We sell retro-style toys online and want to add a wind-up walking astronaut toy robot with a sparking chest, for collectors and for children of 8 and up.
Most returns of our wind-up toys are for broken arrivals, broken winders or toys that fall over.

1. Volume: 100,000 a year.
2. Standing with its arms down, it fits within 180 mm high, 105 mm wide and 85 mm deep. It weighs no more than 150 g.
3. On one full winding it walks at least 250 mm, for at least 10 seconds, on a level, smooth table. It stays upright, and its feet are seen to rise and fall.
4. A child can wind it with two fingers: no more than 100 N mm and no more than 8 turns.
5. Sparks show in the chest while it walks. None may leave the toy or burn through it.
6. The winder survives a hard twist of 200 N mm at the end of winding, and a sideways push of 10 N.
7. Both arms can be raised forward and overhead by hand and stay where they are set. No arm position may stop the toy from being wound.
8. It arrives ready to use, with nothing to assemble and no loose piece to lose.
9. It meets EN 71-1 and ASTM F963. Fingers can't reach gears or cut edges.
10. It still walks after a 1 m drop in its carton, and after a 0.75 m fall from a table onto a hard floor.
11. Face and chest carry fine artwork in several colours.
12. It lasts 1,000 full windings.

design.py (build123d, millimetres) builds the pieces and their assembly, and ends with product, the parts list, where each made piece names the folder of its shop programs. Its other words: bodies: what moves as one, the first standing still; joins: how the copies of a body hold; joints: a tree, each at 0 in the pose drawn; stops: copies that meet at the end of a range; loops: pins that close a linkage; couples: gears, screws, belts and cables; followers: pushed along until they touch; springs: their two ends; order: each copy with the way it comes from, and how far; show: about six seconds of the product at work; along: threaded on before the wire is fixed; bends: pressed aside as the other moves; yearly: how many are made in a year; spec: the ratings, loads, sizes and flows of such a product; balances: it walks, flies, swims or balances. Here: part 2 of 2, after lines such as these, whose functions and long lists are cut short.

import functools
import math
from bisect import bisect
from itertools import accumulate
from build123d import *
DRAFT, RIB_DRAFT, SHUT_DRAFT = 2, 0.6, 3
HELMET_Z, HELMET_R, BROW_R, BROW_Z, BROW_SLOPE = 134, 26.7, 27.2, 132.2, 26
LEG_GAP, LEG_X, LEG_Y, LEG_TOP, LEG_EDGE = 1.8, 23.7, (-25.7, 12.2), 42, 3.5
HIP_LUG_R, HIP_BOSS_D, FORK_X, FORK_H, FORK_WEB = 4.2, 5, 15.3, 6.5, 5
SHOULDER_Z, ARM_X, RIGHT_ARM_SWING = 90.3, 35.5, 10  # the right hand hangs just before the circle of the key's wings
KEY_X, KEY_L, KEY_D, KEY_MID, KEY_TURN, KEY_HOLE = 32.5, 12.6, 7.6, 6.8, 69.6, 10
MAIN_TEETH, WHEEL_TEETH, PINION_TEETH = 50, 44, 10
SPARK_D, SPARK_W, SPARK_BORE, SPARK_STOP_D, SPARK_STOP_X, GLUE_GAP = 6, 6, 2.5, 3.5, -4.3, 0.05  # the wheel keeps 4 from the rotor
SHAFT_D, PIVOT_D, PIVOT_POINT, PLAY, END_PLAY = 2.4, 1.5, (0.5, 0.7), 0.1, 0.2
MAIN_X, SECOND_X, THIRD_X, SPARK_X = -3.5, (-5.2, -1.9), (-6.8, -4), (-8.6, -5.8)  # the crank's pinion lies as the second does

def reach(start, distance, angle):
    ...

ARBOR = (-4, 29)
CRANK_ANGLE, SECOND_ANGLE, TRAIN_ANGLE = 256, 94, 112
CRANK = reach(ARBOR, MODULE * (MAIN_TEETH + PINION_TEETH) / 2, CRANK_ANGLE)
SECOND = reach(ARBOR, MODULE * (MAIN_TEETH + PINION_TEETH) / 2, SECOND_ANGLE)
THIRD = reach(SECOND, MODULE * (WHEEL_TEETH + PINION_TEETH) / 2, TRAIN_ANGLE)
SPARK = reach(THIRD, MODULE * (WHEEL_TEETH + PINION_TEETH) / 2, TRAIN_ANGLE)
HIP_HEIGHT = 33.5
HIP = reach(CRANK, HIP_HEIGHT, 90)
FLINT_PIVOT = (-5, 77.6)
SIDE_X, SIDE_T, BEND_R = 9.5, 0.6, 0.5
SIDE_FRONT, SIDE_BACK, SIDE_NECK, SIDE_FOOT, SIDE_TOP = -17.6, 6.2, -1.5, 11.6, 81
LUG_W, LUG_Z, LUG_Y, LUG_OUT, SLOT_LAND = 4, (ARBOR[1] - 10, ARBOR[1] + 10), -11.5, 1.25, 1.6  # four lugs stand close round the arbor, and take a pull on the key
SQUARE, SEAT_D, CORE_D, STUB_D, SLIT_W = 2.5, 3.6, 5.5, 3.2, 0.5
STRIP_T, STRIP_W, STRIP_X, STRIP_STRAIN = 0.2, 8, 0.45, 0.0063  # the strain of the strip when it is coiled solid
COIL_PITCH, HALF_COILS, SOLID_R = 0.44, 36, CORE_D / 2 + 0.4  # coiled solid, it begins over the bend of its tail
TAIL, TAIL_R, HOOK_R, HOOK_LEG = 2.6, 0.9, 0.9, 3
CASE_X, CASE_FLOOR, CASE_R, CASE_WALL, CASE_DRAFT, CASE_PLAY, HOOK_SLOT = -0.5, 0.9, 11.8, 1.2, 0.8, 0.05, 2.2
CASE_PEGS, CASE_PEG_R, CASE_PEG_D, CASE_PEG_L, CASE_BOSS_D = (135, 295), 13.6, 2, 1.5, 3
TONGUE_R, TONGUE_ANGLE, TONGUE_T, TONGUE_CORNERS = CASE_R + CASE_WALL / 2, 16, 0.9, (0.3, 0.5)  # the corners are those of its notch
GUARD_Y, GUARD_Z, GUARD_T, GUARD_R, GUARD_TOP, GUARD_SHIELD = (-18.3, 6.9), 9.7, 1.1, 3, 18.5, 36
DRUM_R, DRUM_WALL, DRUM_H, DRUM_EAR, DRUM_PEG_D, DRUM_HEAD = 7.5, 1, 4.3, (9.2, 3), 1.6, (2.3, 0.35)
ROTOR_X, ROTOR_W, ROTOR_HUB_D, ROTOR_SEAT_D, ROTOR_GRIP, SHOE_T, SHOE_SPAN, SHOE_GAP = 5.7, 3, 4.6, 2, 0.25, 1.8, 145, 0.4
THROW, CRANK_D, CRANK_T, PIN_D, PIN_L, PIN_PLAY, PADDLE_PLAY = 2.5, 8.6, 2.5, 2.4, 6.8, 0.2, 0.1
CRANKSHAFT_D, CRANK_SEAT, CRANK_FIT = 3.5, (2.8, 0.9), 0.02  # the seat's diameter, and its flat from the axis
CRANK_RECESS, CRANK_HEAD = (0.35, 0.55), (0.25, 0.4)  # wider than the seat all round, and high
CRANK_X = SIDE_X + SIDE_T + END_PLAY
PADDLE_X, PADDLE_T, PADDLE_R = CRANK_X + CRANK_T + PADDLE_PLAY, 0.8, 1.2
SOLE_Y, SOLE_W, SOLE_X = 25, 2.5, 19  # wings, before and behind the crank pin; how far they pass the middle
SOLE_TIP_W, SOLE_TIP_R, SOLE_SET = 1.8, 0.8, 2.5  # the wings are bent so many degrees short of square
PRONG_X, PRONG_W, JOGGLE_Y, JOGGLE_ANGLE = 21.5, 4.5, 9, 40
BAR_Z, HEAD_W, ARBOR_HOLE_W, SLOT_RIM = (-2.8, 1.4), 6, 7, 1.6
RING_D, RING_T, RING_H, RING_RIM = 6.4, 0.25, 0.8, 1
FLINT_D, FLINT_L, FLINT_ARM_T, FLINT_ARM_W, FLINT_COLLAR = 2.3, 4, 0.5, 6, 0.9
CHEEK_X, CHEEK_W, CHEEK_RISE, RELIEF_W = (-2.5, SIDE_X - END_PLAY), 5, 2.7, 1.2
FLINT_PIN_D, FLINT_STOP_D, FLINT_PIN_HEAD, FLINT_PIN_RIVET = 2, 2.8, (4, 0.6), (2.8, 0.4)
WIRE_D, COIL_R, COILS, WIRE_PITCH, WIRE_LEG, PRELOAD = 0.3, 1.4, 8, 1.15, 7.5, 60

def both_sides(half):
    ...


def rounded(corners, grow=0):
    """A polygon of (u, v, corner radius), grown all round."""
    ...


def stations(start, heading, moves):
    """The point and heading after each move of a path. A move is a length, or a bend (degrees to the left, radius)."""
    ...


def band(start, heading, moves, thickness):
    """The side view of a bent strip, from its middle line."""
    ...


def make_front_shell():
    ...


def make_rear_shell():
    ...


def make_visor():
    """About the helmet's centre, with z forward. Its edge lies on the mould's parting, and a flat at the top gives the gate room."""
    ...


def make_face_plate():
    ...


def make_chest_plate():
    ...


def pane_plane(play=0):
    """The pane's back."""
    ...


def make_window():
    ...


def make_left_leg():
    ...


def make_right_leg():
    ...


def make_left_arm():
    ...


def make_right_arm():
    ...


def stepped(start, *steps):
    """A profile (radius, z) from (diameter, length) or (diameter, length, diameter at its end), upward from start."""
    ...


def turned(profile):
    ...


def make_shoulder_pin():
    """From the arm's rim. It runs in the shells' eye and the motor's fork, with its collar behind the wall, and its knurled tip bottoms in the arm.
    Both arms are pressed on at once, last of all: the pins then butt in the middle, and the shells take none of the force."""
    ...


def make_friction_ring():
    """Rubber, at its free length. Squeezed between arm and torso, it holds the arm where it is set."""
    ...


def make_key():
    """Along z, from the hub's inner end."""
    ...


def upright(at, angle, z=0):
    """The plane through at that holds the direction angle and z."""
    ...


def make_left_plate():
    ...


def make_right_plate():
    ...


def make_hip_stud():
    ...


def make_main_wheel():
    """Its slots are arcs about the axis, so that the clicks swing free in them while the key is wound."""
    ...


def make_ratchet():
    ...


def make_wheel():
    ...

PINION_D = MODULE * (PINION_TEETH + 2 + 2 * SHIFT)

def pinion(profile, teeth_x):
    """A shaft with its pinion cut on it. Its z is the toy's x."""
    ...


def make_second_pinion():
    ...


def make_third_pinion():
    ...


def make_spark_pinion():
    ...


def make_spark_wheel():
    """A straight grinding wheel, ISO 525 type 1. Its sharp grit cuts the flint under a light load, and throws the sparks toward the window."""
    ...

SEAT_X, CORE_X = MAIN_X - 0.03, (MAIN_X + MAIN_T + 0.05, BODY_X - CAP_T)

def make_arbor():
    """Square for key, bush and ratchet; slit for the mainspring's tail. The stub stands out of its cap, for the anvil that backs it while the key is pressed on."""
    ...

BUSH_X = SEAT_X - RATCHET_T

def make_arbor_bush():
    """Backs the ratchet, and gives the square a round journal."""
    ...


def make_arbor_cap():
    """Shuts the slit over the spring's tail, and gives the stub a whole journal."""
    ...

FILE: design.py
def spring_path():
    """About the arbor: the mainspring from its tail in the slit, through its coils, to its hook round the edge of the case's slot, in front."""
    first, turn = math.hypot(TAIL, TAIL_R) + TAIL_R, 90 + math.degrees(math.atan2(TAIL_R, TAIL))
    radii = [first + k * COIL_PITCH / 2 for k in range(HALF_COILS + 1)]
    rest = (KEY_TURN - turn - 180 * HALF_COILS - 90) % 360
    coils = [*((-180, radius) for radius in radii[:-1]), *[(-rest / 2, radii[-1])] * 2]
    return reach((0, 0), -TAIL, KEY_TURN), KEY_TURN, [2 * TAIL, (-turn, TAIL_R), *coils, (180, HOOK_R), HOOK_LEG]


HOOK = reach(stations(*spring_path())[-2][0], HOOK_R, 0)


def make_mainspring():
    """Drawn run down: the flint's drag holds the last 20 N mm. Six and a half turns coil it solid, at 69 N mm and 1,300 MPa.
    On a table five of them are used. They give 1.6 J: 25 crank turns, 12 seconds and 0.31 m.
    Both ends are annealed before they are bent"""
    with BuildPart() as spring:
        with BuildSketch():
            add(band(*spring_path(), STRIP_T))
        extrude(amount=STRIP_W)
    return spring.part


def guard_outline(front_top):
    """About the arbor: a trough round the crank's pinion and the main wheel."""
    (front, back), radius = GUARD_Y, GUARD_R - GUARD_T / 2
    moves = [front_top - GUARD_Z - GUARD_R, (90, radius), back - front - 2 * GUARD_R, (90, radius), GUARD_TOP - GUARD_Z - GUARD_R]
    return band((front + GUARD_T / 2 - ARBOR[0], front_top - ARBOR[1]), -90, moves, GUARD_T)


def make_spring_case():
    """From the outside of its floor. The cup takes the coiled spring from the winder, holds its hook, and keeps it off shafts and pinions; the left plate shuts it.
    The guard reaches from plate to plate, so it holds the cup on its pegs, and keeps fingers from the gears and the plates' edges."""
    high, low = SIDE_X - CASE_PLAY - CASE_X, SIDE_X - CASE_PLAY + CASE_X
    front, back, bottom = GUARD_Y[0] - ARBOR[0], GUARD_Y[1] - ARBOR[0], GUARD_Z - ARBOR[1]
    pegs = [reach((0, 0), CASE_PEG_R, angle) for angle in CASE_PEGS]
    with BuildPart() as case:
        # cup, with a slot and a round edge for the hook
        with BuildSketch():
            Circle(CASE_R + CASE_WALL)
            with Locations(*pegs):
                Circle(CASE_BOSS_D / 2)
        extrude(amount=high, taper=CASE_DRAFT)
        with BuildSketch():
            Circle(CASE_R)
            with Locations(HOOK):
                Rectangle(4, HOOK_SLOT, align=(Align.CENTER, Align.MIN))
        extrude(amount=high, taper=-CASE_DRAFT, mode=Mode.SUBTRACT)
        with BuildSketch():
            with Locations(HOOK):
                Circle(HOOK_R - STRIP_T / 2)
        extrude(amount=high, taper=CASE_DRAFT)
        # pegs, and the tongue that passes the hook's pull to the left plate
        with BuildSketch(Plane.XY.offset(high)):
            with Locations(*pegs):
                Circle(CASE_PEG_D / 2)
            SlotArc(Edge.make_circle(TONGUE_R, start_angle=180, end_angle=180 + TONGUE_ANGLE), TONGUE_T)
        extrude(amount=CASE_PEG_L)
        chamfer(case.edges().group_by(Axis.Z)[-1], 0.3)
        # floor and guard
        with BuildSketch():
            Circle(CASE_R + CASE_WALL / 2)
            add(rounded([(front, bottom, GUARD_R), (back, bottom, GUARD_R), (back, 0, 0), (0, 0, 0), (0, GUARD_SHIELD - ARBOR[1], 0), (front, GUARD_SHIELD - ARBOR[1], 0)]))
            Circle(CORE_D / 2 + 0.4, mode=Mode.SUBTRACT)
            with Locations((CRANK[0] - ARBOR[0], CRANK[1] - ARBOR[1])):
                Circle(CRANKSHAFT_D / 2 + 0.4, mode=Mode.SUBTRACT)
        extrude(amount=CASE_FLOOR)
        extrude(guard_outline(GUARD_TOP), amount=high, taper=0.5)
        extrude(guard_outline(GUARD_SHIELD), amount=-low, taper=0.5)
    return case.part


# Governor

def governor_drum(peg, head=None):
    """From the left plate's inner face. Its two pegs are staked outside the plate."""
    with BuildPart() as drum:
        with BuildSketch():
            Circle(DRUM_R + DRUM_WALL + 0.1)
        extrude(amount=DRUM_H, taper=1)
        with BuildSketch():
            with GridLocations(0, 2 * DRUM_EAR[0], 1, 2):
                Circle(DRUM_EAR[1] / 2)
        extrude(amount=1.5, taper=DRAFT)
        with BuildSketch():
            Circle(DRUM_R - 0.04)
        extrude(amount=DRUM_H, taper=-1, mode=Mode.SUBTRACT)
        with GridLocations(0, 2 * DRUM_EAR[0], 1, 2):
            Cylinder(DRUM_PEG_D / 2, peg, align=(Align.CENTER, Align.CENTER, Align.MAX))
            if head:
                with Locations((0, 0, -peg)):
                    Cylinder(head[0] / 2, head[1], align=(Align.CENTER, Align.CENTER, Align.MAX))
    return drum.part


def make_governor_drum():
    return governor_drum(SIDE_T, DRUM_HEAD)


ROTOR_FLAT = DRUM_R - SHOE_GAP - 0.4


def make_governor_rotor():
    """Soft, 70 Shore A. From 2,100 rpm its two trailing shoes swing out and drag in the drum. The gate lies on a flat."""
    with BuildPart() as rotor:
        with BuildSketch():
            with PolarLocations(0, 2):
                add(band((DRUM_R - SHOE_GAP - SHOE_T / 2, 0), -90, [(-SHOE_SPAN, DRUM_R - SHOE_GAP - SHOE_T / 2)], SHOE_T))
            Rectangle(2 * ROTOR_FLAT, SHOE_T)
            Rectangle(2 * ROTOR_FLAT, 2 * DRUM_R, mode=Mode.INTERSECT)
            Circle(ROTOR_HUB_D / 2)
            Circle((ROTOR_SEAT_D - ROTOR_GRIP) / 2, mode=Mode.SUBTRACT)
        extrude(amount=ROTOR_W)
    return rotor.part


# Cranks and paddles

CRANK_END = CRANK_X + CRANK_T - CRANK_RECESS[1]


def crank_seat(grow=0):
    """Round, with one flat, which faces the crank's pin."""
    with BuildSketch() as seat:
        Circle(CRANK_SEAT[0] / 2 + grow)
        split(bisect_by=Plane.YZ.offset(CRANK_SEAT[1] + grow), keep=Keep.BOTTOM)
    return seat.sketch


def crankshaft_steps(end, point=0):
    """The ends are the stock of the seats."""
    d = CRANK_SEAT[0]
    half = [(d, end - CRANK_X - point), *[(d, point, d - 2 * point)] * bool(point)]
    return (-end, *[(d - 2 * point, point, d)] * bool(point), half[0], (CRANKSHAFT_D, CRANK_X + SECOND_X[0]), (PINION_D, SECOND_X[1] - SECOND_X[0]),
            (CRANKSHAFT_D, CRANK_X - SECOND_X[1]), *half)


def crankshaft(end, head=None, point=0):
    """Its pinion is cut on it. The flats at its ends lie opposite, so the cranks fit only half a turn apart; they are riveted on against square shoulders."""
    ends = Plane.XY, Plane((0, 0, 0), x_dir=(-1, 0, 0), z_dir=(0, 0, -1))
    with BuildPart() as shaft:
        add(pinion(stepped(*crankshaft_steps(end, point)), SECOND_X))
        for plane in ends:
            with BuildSketch(plane.offset(CRANK_X)):
                with Locations((CRANK_SEAT[1], 0)):
                    Rectangle(CRANKSHAFT_D, CRANKSHAFT_D, align=(Align.MIN, Align.CENTER))
            extrude(amount=end - CRANK_X, mode=Mode.SUBTRACT)
            if head:
                with BuildSketch(plane.offset(end)):
                    add(crank_seat(head[0]))
                extrude(amount=head[1])
    return shaft.part


def make_crankshaft():
    return crankshaft(CRANK_END, CRANK_HEAD)


def crank_hole():
    with BuildPart() as hole:
        with BuildSketch():
            add(crank_seat(CRANK_FIT))
        extrude(amount=CRANK_T - CRANK_RECESS[1])
    return hole.part


def make_crank():
    with BuildPart() as crank:
        with BuildSketch():
            Circle(CRANK_D / 2)
        extrude(amount=CRANK_T, taper=DRAFT)
        with Locations((THROW, 0, CRANK_T)):
            Cylinder(PIN_D / 2, PIN_L, align=(Align.CENTER, Align.CENTER, Align.MIN))
        chamfer(crank.edges().sort_by(Axis.Z)[-1], 0.3)
        with BuildSketch(Plane.XY.offset(CRANK_T)):
            add(crank_seat(CRANK_RECESS[0]))
        extrude(amount=-CRANK_RECESS[1], mode=Mode.SUBTRACT)
        add(crank_hole(), mode=Mode.SUBTRACT)
    return crank.part


SOLE_Z = THROW - CRANK[1]  # under the crank pin: the lower paddle stands on the floor
SOLE_BEND_Z = SOLE_Z + PADDLE_R + PADDLE_T
SOLE_L = PRONG_X - PADDLE_T - PADDLE_R + SOLE_X
JOGGLE = PRONG_X - PADDLE_T - PADDLE_X


def joggle_moves():
    """Seen from above, from the crank pin: the bar's middle line, as far as the end of its step outward."""
    radius, angle = PADDLE_R + PADDLE_T / 2, math.radians(JOGGLE_ANGLE)
    return [JOGGLE_Y, (JOGGLE_ANGLE, radius), (JOGGLE - 2 * radius * (1 - math.cos(angle))) / math.sin(angle), (-JOGGLE_ANGLE, radius)]


def paddle_slots():
    """Middle, travel and width of the slots for the hip stud and, on the right, the arbor."""
    return [((0, HIP_HEIGHT), 2 * THROW + 0.6, PIN_D + PIN_PLAY), ((CRANK[0] - ARBOR[0], ARBOR[1] - CRANK[1]), 2 * THROW, ARBOR_HOLE_W)]


def wing_corners(y, root):
    """A wing, from the end of its bend down to its tip."""
    return [(y - SOLE_W / 2, root, 0), (y - SOLE_TIP_W / 2, root - SOLE_L, SOLE_TIP_R), (y + SOLE_TIP_W / 2, root - SOLE_L, SOLE_TIP_R), (y + SOLE_W / 2, root, 0)]


def paddle_corners(sole_y, wing=()):
    """Upright, bar and prongs, seen from the side. In the blank the prongs stand further apart, and each runs on as its wing."""
    inner, outer, (low, high), half = sole_y - SOLE_W / 2, sole_y + SOLE_W / 2, BAR_Z, HEAD_W / 2
    (_, travel, width), ((y, z), *_) = paddle_slots()
    front, top = y - ARBOR_HOLE_W / 2 - SLOT_RIM, HIP_HEIGHT + (travel + width) / 2 + SLOT_RIM
    knee, neck = THROW + 2.5, THROW + 7
    prong = [(outer - PRONG_W, low, 1), (inner, SOLE_BEND_Z + 1, 0), *(wing or [(inner, SOLE_BEND_Z, 0), (outer, SOLE_BEND_Z, 0)]), (outer, high, 2)]
    return [*both_sides(prong[::-1])[::-1], (half, high, 3), (half, top, 2.5), (-half, top, 2.5), (-half, z + neck, 3),
            (front, z + knee, 3), (front, z - knee, 3), (-half, z - neck, 2), (-half, high, 1.5)]


def make_paddle():
    """About its crank pin. Heel and toe are equally long, so turned round it serves the other side. The bar steps outward, for a wide track.
    Its wings end short of the other paddle's prongs, and circle round that paddle's wings: over them, before them, under them and behind them.
    Their tips are set down, which takes up the paddle's play and sag, so that the toy stands upright on either paddle.
    They are drawn as they lie under its weight, also on the raised side"""
    with BuildPart() as paddle:
        with BuildSketch(upright((0, 0), 0, PADDLE_T / 2)):
            add(band((0, 0), 0, [*joggle_moves(), SOLE_Y], PADDLE_T))
            mirror(about=Plane.YZ)
        extrude(amount=2 * HIP_HEIGHT, both=True)
        with BuildSketch():
            add(rounded(paddle_corners(SOLE_Y)))
            Circle((PIN_D + PIN_PLAY) / 2, mode=Mode.SUBTRACT)
            for at, travel, width in paddle_slots():
                with Locations(at):
                    SlotCenterToCenter(travel, width, rotation=90, mode=Mode.SUBTRACT)
        extrude(amount=JOGGLE + PADDLE_T, mode=Mode.INTERSECT)
        with BuildSketch(*(upright((y, SOLE_BEND_Z), -90, JOGGLE + PADDLE_T / 2) for y in (-SOLE_Y, SOLE_Y))):
            add(band((0, 0), 0, [(-90, PADDLE_R + PADDLE_T / 2)], PADDLE_T))
        extrude(amount=SOLE_W / 2, both=True)
        with BuildSketch(upright((0, SOLE_Z + PADDLE_T), 0)):
            for y in (-SOLE_Y, SOLE_Y):
                add(rounded(wing_corners(y, JOGGLE - PADDLE_R)))
        extrude(amount=PADDLE_T)
    return paddle.part


def make_push_on_ring():
    """CS type ring for a 2.4 shaft. Its teeth are drawn as one cone"""
    rim, rise = RING_D / 2 - RING_RIM, RING_H - RING_T
    with BuildPart() as ring:
        with BuildSketch(Plane.XZ):
            Polygon((RING_D / 2, 0), (RING_D / 2, RING_T), (rim, RING_T), (PIN_D / 2, RING_H), (PIN_D / 2, rise), (rim, 0), align=None)
        revolve(axis=Axis.Z)
    return ring.part


# Flint

FLINT_REACH = SPARK[0] - FLINT_PIVOT[0]
FLINT_Z = SPARK[1] + SPARK_D / 2
FLINT_ARM_Z = FLINT_PIVOT[1] - CHEEK_RISE - FLINT_ARM_T
CHEEK_BEND_X = (CHEEK_X[0] + FLINT_ARM_T + BEND_R, CHEEK_X[1] - FLINT_ARM_T - BEND_R)


def flint_arm_corners(right, left, radius=0):
    nose, half, neck, side = FLINT_REACH - FLINT_ARM_W / 2, CHEEK_W / 2, CHEEK_BEND_X[0] + 0.2, FLINT_ARM_W / 2
    return [(left, half, radius), (right, half, radius), (right, -half, radius), (neck, -half, 0.15), (neck, -half - RELIEF_W, 0.3), (-side, -half - RELIEF_W, 0.5),
            (-side, nose, 2.5), (side, nose, 2.5), (side, -half, 1), (left, -half, radius)]


def make_flint_arm():
    """Its underside is z = 0, under the pivot. The cheeks swing on the pin, between its shoulder and the left plate, and keep the spring between them."""
    t, (right, left) = FLINT_ARM_T, CHEEK_BEND_X
    with BuildPart() as arm:
        with BuildSketch():
            add(rounded(flint_arm_corners(right, left)))
        extrude(amount=t)
        with BuildSketch(upright((left, 0), 0, t / 2), upright((right, 0), 180, t / 2)):
            add(band((0, 0), 0, [(90, BEND_R + t / 2), CHEEK_RISE - BEND_R + CHEEK_W / 2], t))
        extrude(amount=CHEEK_W / 2, both=True)
        fillet(arm.edges().filter_by(Axis.X).group_by(Axis.Z)[-1], 2)
        with Locations((0, 0, t + CHEEK_RISE)):
            Cylinder((FLINT_PIN_D + PIN_PLAY) / 2, 2 * SIDE_X, rotation=(0, 90, 0), mode=Mode.SUBTRACT)
        with Locations((0, FLINT_REACH, 0)):
            Cylinder((FLINT_D + t) / 2, t + FLINT_COLLAR, align=(Align.CENTER, Align.CENTER, Align.MIN))
            Cylinder(FLINT_D / 2, 10, mode=Mode.SUBTRACT)
    return arm.part


def flint_pin_steps(*tail):
    outside, stop = SIDE_X + SIDE_T, CHEEK_X[0] - END_PLAY
    return -outside - FLINT_PIN_HEAD[1], FLINT_PIN_HEAD, (FLINT_STOP_D, outside + stop), (FLINT_PIN_D, outside - stop), *tail


def make_flint_pin():
    """It goes through arm and spring once the frame is closed, and is riveted outside the left plate."""
    return turned(stepped(*flint_pin_steps(FLINT_PIN_RIVET)))


def make_flint():
    with BuildPart() as flint:
        Cylinder(FLINT_D / 2, FLINT_L, align=(Align.CENTER, Align.CENTER, Align.MIN))
    return flint.part


def wire_legs():
    """How far the lower and the upper leg spread, so that their tips lie on the flint arm and under the top lug."""
    length, lead = math.hypot(WIRE_LEG, COIL_R), math.degrees(math.atan2(COIL_R, WIRE_LEG))
    gaps = CHEEK_RISE, SIDE_TOP + LUG_OUT - SIDE_T / 2 - FLINT_PIVOT[1]
    return [math.degrees(math.asin((gap - WIRE_D / 2) / length)) - lead for gap in gaps]


def wire_path():
    """The flint spring's middle line, about the flint arm's pivot, and its angle of wrap."""
    low, high = wire_legs()
    wrap = 360 * COILS + 180 - low - high
    coil = Edge.make_helix(WIRE_PITCH, WIRE_PITCH * wrap / 360, COIL_R, center=(0, 0, -WIRE_PITCH * wrap / 720)).rotate(Axis.Z, low - 90)
    return [Edge.make_line(coil @ 0 - Vector(reach((0, 0), WIRE_LEG, low)), coil @ 0), coil, Edge.make_line(coil @ 1, coil @ 1 + Vector(reach((0, 0), WIRE_LEG, 180 - high)))], wrap


def make_flint_spring():
    """It gives 1.1 N mm, and presses the flint on the wheel with 0.11 N. The drag takes a third of the mainspring's work."""
    edges, _ = wire_path()
    with BuildPart() as spring:
        with BuildSketch(Plane(edges[0] @ 0, z_dir=edges[0] % 0)):
            Circle(WIRE_D / 2)
        sweep(path=Wire(edges), transition=Transition.TRANSFORMED)
    return spring.part


def across(x, at, turn=0, flip=False):
    """Lays a piece's z across the toy, through the place at, toward +x or, flipped, toward -x."""
    return Location((x, *at)) * Plane.YZ.location * Rot(0, 0, turn) * Rot(180 * flip, 0, 0)


def meshed(turn, teeth, toward):
    """The turn of the pinion that lies in the direction toward from a wheel."""
    return toward + 180 + (180 - (turn - toward) * teeth) / PINION_TEETH


SECOND_TURN = meshed(KEY_TURN, MAIN_TEETH, SECOND_ANGLE)
THIRD_TURN = meshed(SECOND_TURN, WHEEL_TEETH, TRAIN_ANGLE)
SPARK_TURN = meshed(THIRD_TURN, WHEEL_TEETH, TRAIN_ANGLE)
LEFT_PIN, RIGHT_PIN = reach(CRANK, THROW, -90), reach(CRANK, THROW, 90)
RING_X, COIL_X = PADDLE_X + PADDLE_T + PADDLE_PLAY, sum(CHEEK_X) / 2

if __name__ == "__main__":
    wheel, crank, paddle, stud, ring = make_wheel(), make_crank(), make_paddle(), make_hip_stud(), make_push_on_ring()
    shoulder_pin, friction_ring = make_shoulder_pin(), make_friction_ring()
    helmet = Location((0, 0, HELMET_Z), (90, 0, 0))
    assembly = Compound(children=[
        Location((0, 0, 0)) * make_front_shell(),  # Front shell-1
        Location((0, 0, 0)) * make_rear_shell(),  # Rear shell-1
        helmet * make_visor(),  # Visor-1
        helmet * make_face_plate(),  # Face plate-1
        Location((0, 0, 0)) * make_chest_plate(),  # Chest plate-1
        pane_plane().location * make_window(),  # Window-1
        Location((0, 0, 0)) * make_left_leg(),  # Left leg-1
        Location((0, 0, 0)) * make_right_leg(),  # Right leg-1
        Location((ARM_X, 0, SHOULDER_Z)) * make_left_arm(),  # Left arm-1
        Location((-ARM_X, 0, SHOULDER_Z), (-RIGHT_ARM_SWING, 0, 0)) * make_right_arm(),  # Right arm-1
        *[across(side * ARM_X, (0, SHOULDER_Z), 0, side < 0) * shoulder_pin for side in (1, -1)],  # Shoulder pin
        *[across(side * ARM_X, (0, SHOULDER_Z), 0, side > 0) * friction_ring for side in (1, -1)],  # Friction ring
        across(-KEY_X, ARBOR, KEY_TURN, True) * make_key(),  # Key-1
        across(SIDE_X, (0, 0)) * make_left_plate(),  # Left plate-1
        across(-SIDE_X, (0, 0)) * make_right_plate(),  # Right plate-1
        *[across(side * (SIDE_X + SIDE_T), HIP, 0, side < 0) * stud for side in (1, -1)],  # Hip stud
        across(0, ARBOR, KEY_TURN) * make_arbor(),  # Arbor-1
        across(BUSH_X, ARBOR, KEY_TURN, True) * make_arbor_bush(),  # Arbor bush-1
        across(CORE_X[1], ARBOR, KEY_TURN) * make_arbor_cap(),  # Arbor cap-1
        across(BUSH_X, ARBOR, KEY_TURN) * make_ratchet(),  # Ratchet-1
        across(MAIN_X, ARBOR, KEY_TURN) * make_main_wheel(),  # Main wheel-1
        across(STRIP_X, ARBOR) * make_mainspring(),  # Mainspring-1
        across(CASE_X, ARBOR) * make_spring_case(),  # Spring case-1
        across(0, SECOND, SECOND_TURN) * make_second_pinion(),  # Second pinion-1
        across(0, THIRD, THIRD_TURN) * make_third_pinion(),  # Third pinion-1
        across(SECOND_X[0], SECOND, SECOND_TURN, True) * wheel,  # Wheel-1
        across(THIRD_X[0], THIRD, THIRD_TURN, True) * wheel,  # Wheel-2
        across(0, SPARK, SPARK_TURN) * make_spark_pinion(),  # Spark pinion-1
        across(SPARK_STOP_X, SPARK) * make_spark_wheel(),  # Spark wheel-1
        across(SIDE_X, SPARK, 0, True) * make_governor_drum(),  # Governor drum-1
        across(ROTOR_X, SPARK) * make_governor_rotor(),  # Governor rotor-1
        Location((0, FLINT_PIVOT[0], FLINT_ARM_Z)) * make_flint_arm(),  # Flint arm-1
        Location((0, SPARK[0], FLINT_Z)) * make_flint(),  # Flint-1
        across(COIL_X, FLINT_PIVOT) * make_flint_spring(),  # Flint spring-1
        across(0, FLINT_PIVOT) * make_flint_pin(),  # Flint pin-1
        across(0, CRANK, -90) * make_crankshaft(),  # Crankshaft-1
        *[across(side * CRANK_X, CRANK, -90 * side, side < 0) * crank for side in (1, -1)],  # Crank
        across(PADDLE_X, LEFT_PIN) * paddle,  # Paddle-1
        across(-PADDLE_X, RIGHT_PIN, 180, True) * paddle,  # Paddle-2
        across(RING_X, LEFT_PIN) * ring,  # Push-on ring-1
        across(-RING_X, RIGHT_PIN, 0, True) * ring,  # Push-on ring-2
        *[across(side * (LEG_X + END_PLAY), HIP, 0, side < 0) * ring for side in (1, -1)],  # Push-on ring
    ])


def made(name, material, finish, **words):
    return name, {"folder": name.lower().replace(" ", "_"), "material": material, "finish": finish, **words}


def hinge(name, on, moves, at, x=0, **words):
    return {"name": name, "type": "hinge", "on": on, "moves": moves, "at": [x, *at], "axis": [1, 0, 0], **words}


def put(copies, way, travel):
    return {"put": copies.split(", "), "from": way, "travel": travel}


LEFT, RIGHT, AHEAD, BEHIND, ABOVE = [1, 0, 0], [-1, 0, 0], [0, -1, 0], [0, 1, 0], [0, 0, 1]
WHITE, RED = "#f0efea plastic", "#b3141a plastic"
WIRE_TIPS = [[COIL_X + tip.Z, FLINT_PIVOT[0] + tip.X, FLINT_PIVOT[1] + tip.Y] for tip in (wire_path()[0][0] @ 0, wire_path()[0][-1] @ 1)]
HAND_ON_KEY = [-332, 8.5]  # the right hand meets the key from behind and from the front

product = {
    "name": "Wind-up walking astronaut toy robot with sparking chest",
    "yearly": 100000,
    "pieces": dict([
        made("Front shell", "ABS", WHITE), made("Rear shell", "ABS", WHITE),
        made("Visor", "PS", "clear"),
        # Face and chest are of tinplate, printed before it is stamped, not of plain steel painted after
        made("Face plate", "steel DC01", "#1d2f52 paint"), made("Chest plate", "steel DC01", "#1565b8 paint", set=True),
        made("Window", "PC V0", "#4a070b plastic"),  # clear red, so that the sparks show through
        made("Left leg", "ABS", RED), made("Right leg", "ABS", RED), made("Left arm", "ABS", RED), made("Right arm", "ABS", RED),
        made("Shoulder pin", "bolt steel 23MnB4", "blackened steel"), made("Key", "ABS", "#85857c plastic"),
        # The black of side plates and paddles is oiled phosphate
        made("Left plate", "steel DC01", "blackened steel", set=True), made("Right plate", "steel DC01", "blackened steel"),
        made("Hip stud", "brass C260", "brass", set=True), made("Arbor", "bolt steel 23MnB4", "blackened steel"),
        made("Arbor bush", "acetal (POM)", "white plastic"), made("Arbor cap", "acetal (POM)", "white plastic"),
        made("Spring case", "ABS", "black plastic"), made("Ratchet", "spring steel", "blackened steel", flexible=True),
        made("Main wheel", "steel DC01", "zinc steel"), made("Mainspring", "spring steel", "blackened steel", flexible=True),
        *(made(f"{name} pinion", "brass C260", "brass", set=True) for name in ("Second", "Third")), made("Spark pinion", "brass C260", "brass"),
        made("Wheel", "steel DC01", "zinc steel"), made("Flint arm", "steel DC01", "zinc steel"), made("Flint pin", "cold-heading steel C10C", "blackened steel", set=True),
        made("Flint spring", "spring steel", "steel", flexible=True),
        made("Governor drum", "ABS", "black plastic", set=True), made("Governor rotor", "TPE", "black plastic"),
        made("Crankshaft", "cold-heading steel C10C", "blackened steel", set=True), made("Crank", "zinc", "zinc"), made("Paddle", "steel C45", "blackened steel"),
        ("Friction ring", {"bought": "rubber spacer 2.5 x 5 x 2.5, NBR 40 Shore A", "material": "rubber", "finish": "black rubber", "grams": 0.04}),
        ("Spark wheel", {"bought": "grinding wheel ISO 525 type 1, 6 x 6 x 2.5, vitrified silicon carbide, grit 80", "material": "ceramic", "finish": "dark grey paint", "grams": 0.31}),
        ("Flint", {"bought": "toy flint 2.3 x 4, soft ferrocerium", "material": "ferrocerium", "finish": "dark grey paint", "grams": 0.11}),
        ("Push-on ring", {"bought": "push-on retaining ring CSTW-2.4", "material": "spring steel", "finish": "blackened steel", "grams": 0.05})]),
    "bodies": {
        "frame": [],
        "main wheel": ["Main wheel-1"],
        "arbor": ["Arbor-1", "Ratchet-1", "Arbor bush-1", "Arbor cap-1", "Key-1"],
        "crank": ["Crankshaft-1", "Crank-1", "Crank-2", "Push-on ring-1", "Push-on ring-2"],
        "second shaft": ["Second pinion-1", "Wheel-1"],
        "third shaft": ["Third pinion-1", "Wheel-2"],
        "spark wheel": ["Spark pinion-1", "Spark wheel-1", "Governor rotor-1"],
        "flint arm": ["Flint arm-1", "Flint-1"],
        "left paddle": ["Paddle-1"], "right paddle": ["Paddle-2"],
        "left leg": ["Left leg-1"], "right leg": ["Right leg-1"],
        "left arm": ["Left arm-1", "Shoulder pin-1", "Friction ring-1"], "right arm": ["Right arm-1", "Shoulder pin-2", "Friction ring-2"]},
    "joins": [
        ["Front shell-1", "Rear shell-1", "glue"],  # cemented for good: the shells trap motor, shoulder pins and face
        ["Visor-1", "Front shell-1", "glue"],  # all round its lap
        ["Chest plate-1", "Front shell-1", "stake"], ["Left plate-1", "Right plate-1", "stake"],  # tabs and tangs are folded over, not upset
        ["Hip stud-1", "Left plate-1", "stake"], ["Hip stud-2", "Right plate-1", "stake"],
        *([copy, "Arbor-1", "press"] for copy in ("Arbor bush-1", "Arbor cap-1", "Key-1")), ["Left arm-1", "Shoulder pin-1", "press"], ["Right arm-1", "Shoulder pin-2", "press"],
        ["Second pinion-1", "Wheel-1", "stake"], ["Third pinion-1", "Wheel-2", "stake"], ["Spark wheel-1", "Spark pinion-1", "glue"],
        ["Flint-1", "Flint arm-1", "crimp"], ["Flint pin-1", "Left plate-1", "stake"],
        ["Governor rotor-1", "Spark pinion-1", "press"], ["Governor drum-1", "Left plate-1", "stake"],
        *(["Crankshaft-1", f"Crank-{k}", "stake"] for k in (1, 2)),
        # The rings hold by teeth that bite into the pin, not by a tight fit
        *([f"Push-on ring-{k}", f"Crank-{k}", "press"] for k in (1, 2)), *([f"Push-on ring-{k + 2}", f"Hip stud-{k}", "press"] for k in (1, 2))],

    "joints": [
        # The ratchet lets the key wind one way only, and the spring ends both winding and run after six and a half turns
        hinge("run", "frame", "main wheel", ARBOR),
        hinge("wind", "main wheel", "arbor", ARBOR),
        hinge("crank", "frame", "crank", CRANK),
        hinge("second shaft", "frame", "second shaft", SECOND),
        hinge("third shaft", "frame", "third shaft", THIRD),
        hinge("spark wheel", "frame", "spark wheel", SPARK),  # the governor's shoes also bend out by their gap
        hinge("flint arm", "frame", "flint arm", FLINT_PIVOT, range=[-35, 0]),  # up to the top lug; it sinks 12 degrees as the flint wears
        # The cranks rock paddles and legs 4.3 degrees each way
        hinge("left paddle", "crank", "left paddle", LEFT_PIN, PADDLE_X),
        hinge("right paddle", "crank", "right paddle", RIGHT_PIN, -PADDLE_X),
        hinge("left hip", "frame", "left leg", HIP, LEG_X - 4),
        hinge("right hip", "frame", "right leg", HIP, 4 - LEG_X),
        hinge("left shoulder", "frame", "left arm", (0, SHOULDER_Z), ARM_X, holds_by=["Friction ring-1", "Front shell-1"]),
        # A right hand that is set lower lies in the key's circle: the first half turn of winding sweeps it forward again, where it stays
        hinge("right shoulder", "frame", "right arm", (0, SHOULDER_Z), -ARM_X, range=HAND_ON_KEY, holds_by=["Friction ring-2", "Front shell-1"])],
    "stops": [{"joint": "right shoulder", "at": angle, "between": ["Right arm-1", "Key-1"]} for angle in HAND_ON_KEY],
    "loops": [
        *({"between": [f"{name} paddle", "frame"], "type": "slot", "at": [side * PADDLE_X, *HIP], "axis": LEFT, "along": ABOVE} for name, side in (("left", 1), ("right", -1))),
        {"between": ["left leg", "crank"], "type": "slot", "at": [FORK_X + 2, *LEFT_PIN], "axis": LEFT, "along": ABOVE},
        {"between": ["right leg", "crank"], "type": "slot", "at": [-FORK_X - 2, *RIGHT_PIN], "axis": LEFT, "along": ABOVE}],
    "couples": [
        {"follows": "crank", "drive": "run", "ratio": -MAIN_TEETH / PINION_TEETH, "between": ["Crankshaft-1", "Main wheel-1"]},
        {"follows": "second shaft", "drive": "run", "ratio": -MAIN_TEETH / PINION_TEETH, "between": ["Second pinion-1", "Main wheel-1"]},
        {"follows": "third shaft", "drive": "second shaft", "ratio": -WHEEL_TEETH / PINION_TEETH, "between": ["Third pinion-1", "Wheel-1"]},
        {"follows": "spark wheel", "drive": "third shaft", "ratio": -WHEEL_TEETH / PINION_TEETH, "between": ["Spark pinion-1", "Wheel-2"]}],
    "followers": [{"joint": "flint arm", "between": ["Flint-1", "Spark wheel-1"], "toward": 1}],
    "bends": [["Ratchet-1", "Main wheel-1"]],
    "springs": [  # the mainspring is the only drive
        {"copy": "Mainspring-1", "from": ["frame", [STRIP_X + STRIP_W / 2, ARBOR[0] + HOOK[0], ARBOR[1] + HOOK[1] + HOOK_R]], "to": ["arbor", [STRIP_X + STRIP_W / 2, *ARBOR]]},
        {"copy": "Flint spring-1", "from": ["frame", WIRE_TIPS[1]], "to": ["flint arm", WIRE_TIPS[0]]}],
    "balances": True,  # it walks without balancing, and stands on either paddle alone
    "order": [
        *({"group": name, "steps": [{"put": [f"{name.capitalize()} pinion-1"]}, put(f"Wheel-{k}", RIGHT, 10)]} for k, name in ((1, "second"), (2, "third"))),
        {"group": "spark", "steps": [{"put": ["Spark pinion-1"]}, put("Spark wheel-1", LEFT, 16), put("Governor rotor-1", LEFT, 8)]},
        {"group": "arbor", "steps": [{"put": ["Arbor-1"]}, put("Main wheel-1", RIGHT, 48), put("Ratchet-1", RIGHT, 48), put("Arbor bush-1", RIGHT, 48)]},
        # The spring's tail is in view from the cup's open side while the slit takes it
        {"group": "spring", "steps": [{"put": ["Spring case-1"]}, put("Mainspring-1", LEFT, 14), put("@arbor", RIGHT, 24), put("Arbor cap-1", LEFT, 6)]},
        {"group": "flint", "steps": [{"put": ["Flint arm-1"]}, put("Flint-1", ABOVE, 8), put("Flint spring-1", ABOVE, 10)]},
        {"group": "right side", "steps": [{"put": ["Right plate-1"]}, put("Hip stud-2", RIGHT, 5)]},
        # The left plate lies on a nest, whose holes keep the shafts upright by their long pivots
        {"group": "motor", "steps": [
            {"put": ["Left plate-1"]}, put("Hip stud-1", LEFT, 5), put("Governor drum-1", RIGHT, 26), put("@spring", RIGHT, 28),
            put("Crankshaft-1", RIGHT, 28), put("@second", RIGHT, 26), put("@spark", RIGHT, 26), put("@third", RIGHT, 26), put("@right side", RIGHT, 40),
            put("@flint", BEHIND, 25), put("Flint pin-1", RIGHT, 24), put("Crank-1", LEFT, 8), put("Crank-2", RIGHT, 8),
            put("Paddle-2", RIGHT, 60), put("Push-on ring-2", RIGHT, 8), put("Right leg-1", RIGHT, 45), put("Push-on ring-4", RIGHT, 5),
            put("Key-1", RIGHT, 15),  # while the arbor's other end is still bare, and stands on an anvil
            put("Paddle-1", LEFT, 50), put("Push-on ring-1", LEFT, 8), put("Left leg-1", LEFT, 30), put("Push-on ring-3", LEFT, 5)]},
        {"group": "chest", "steps": [{"put": ["Chest plate-1"]}, put("Window-1", BEHIND, 10)]},
        {"put": ["Front shell-1"]}, put("@chest", AHEAD, 12), put("Visor-1", BEHIND, 30), put("Face plate-1", BEHIND, 30),
        put("@motor", BEHIND, 55), put("Shoulder pin-1, Shoulder pin-2", BEHIND, 25), put("Rear shell-1", BEHIND, 45),
        put("Friction ring-1", LEFT, 12), put("Friction ring-2", RIGHT, 12), put("Left arm-1", LEFT, 12), put("Right arm-1", RIGHT, 14)],
    "show": [
        {"move": {"right shoulder": -70, "left shoulder": -35}, "seconds": 1},
        {"move": {"wind": 720}, "seconds": 1.5},
        {"move": {"run": -720}, "seconds": 4, "steady": True},
        {"move": {"right shoulder": 0, "left shoulder": 0}, "seconds": 1}],
    "spec": {"size": [93, 72, 161], "grams": 110}}
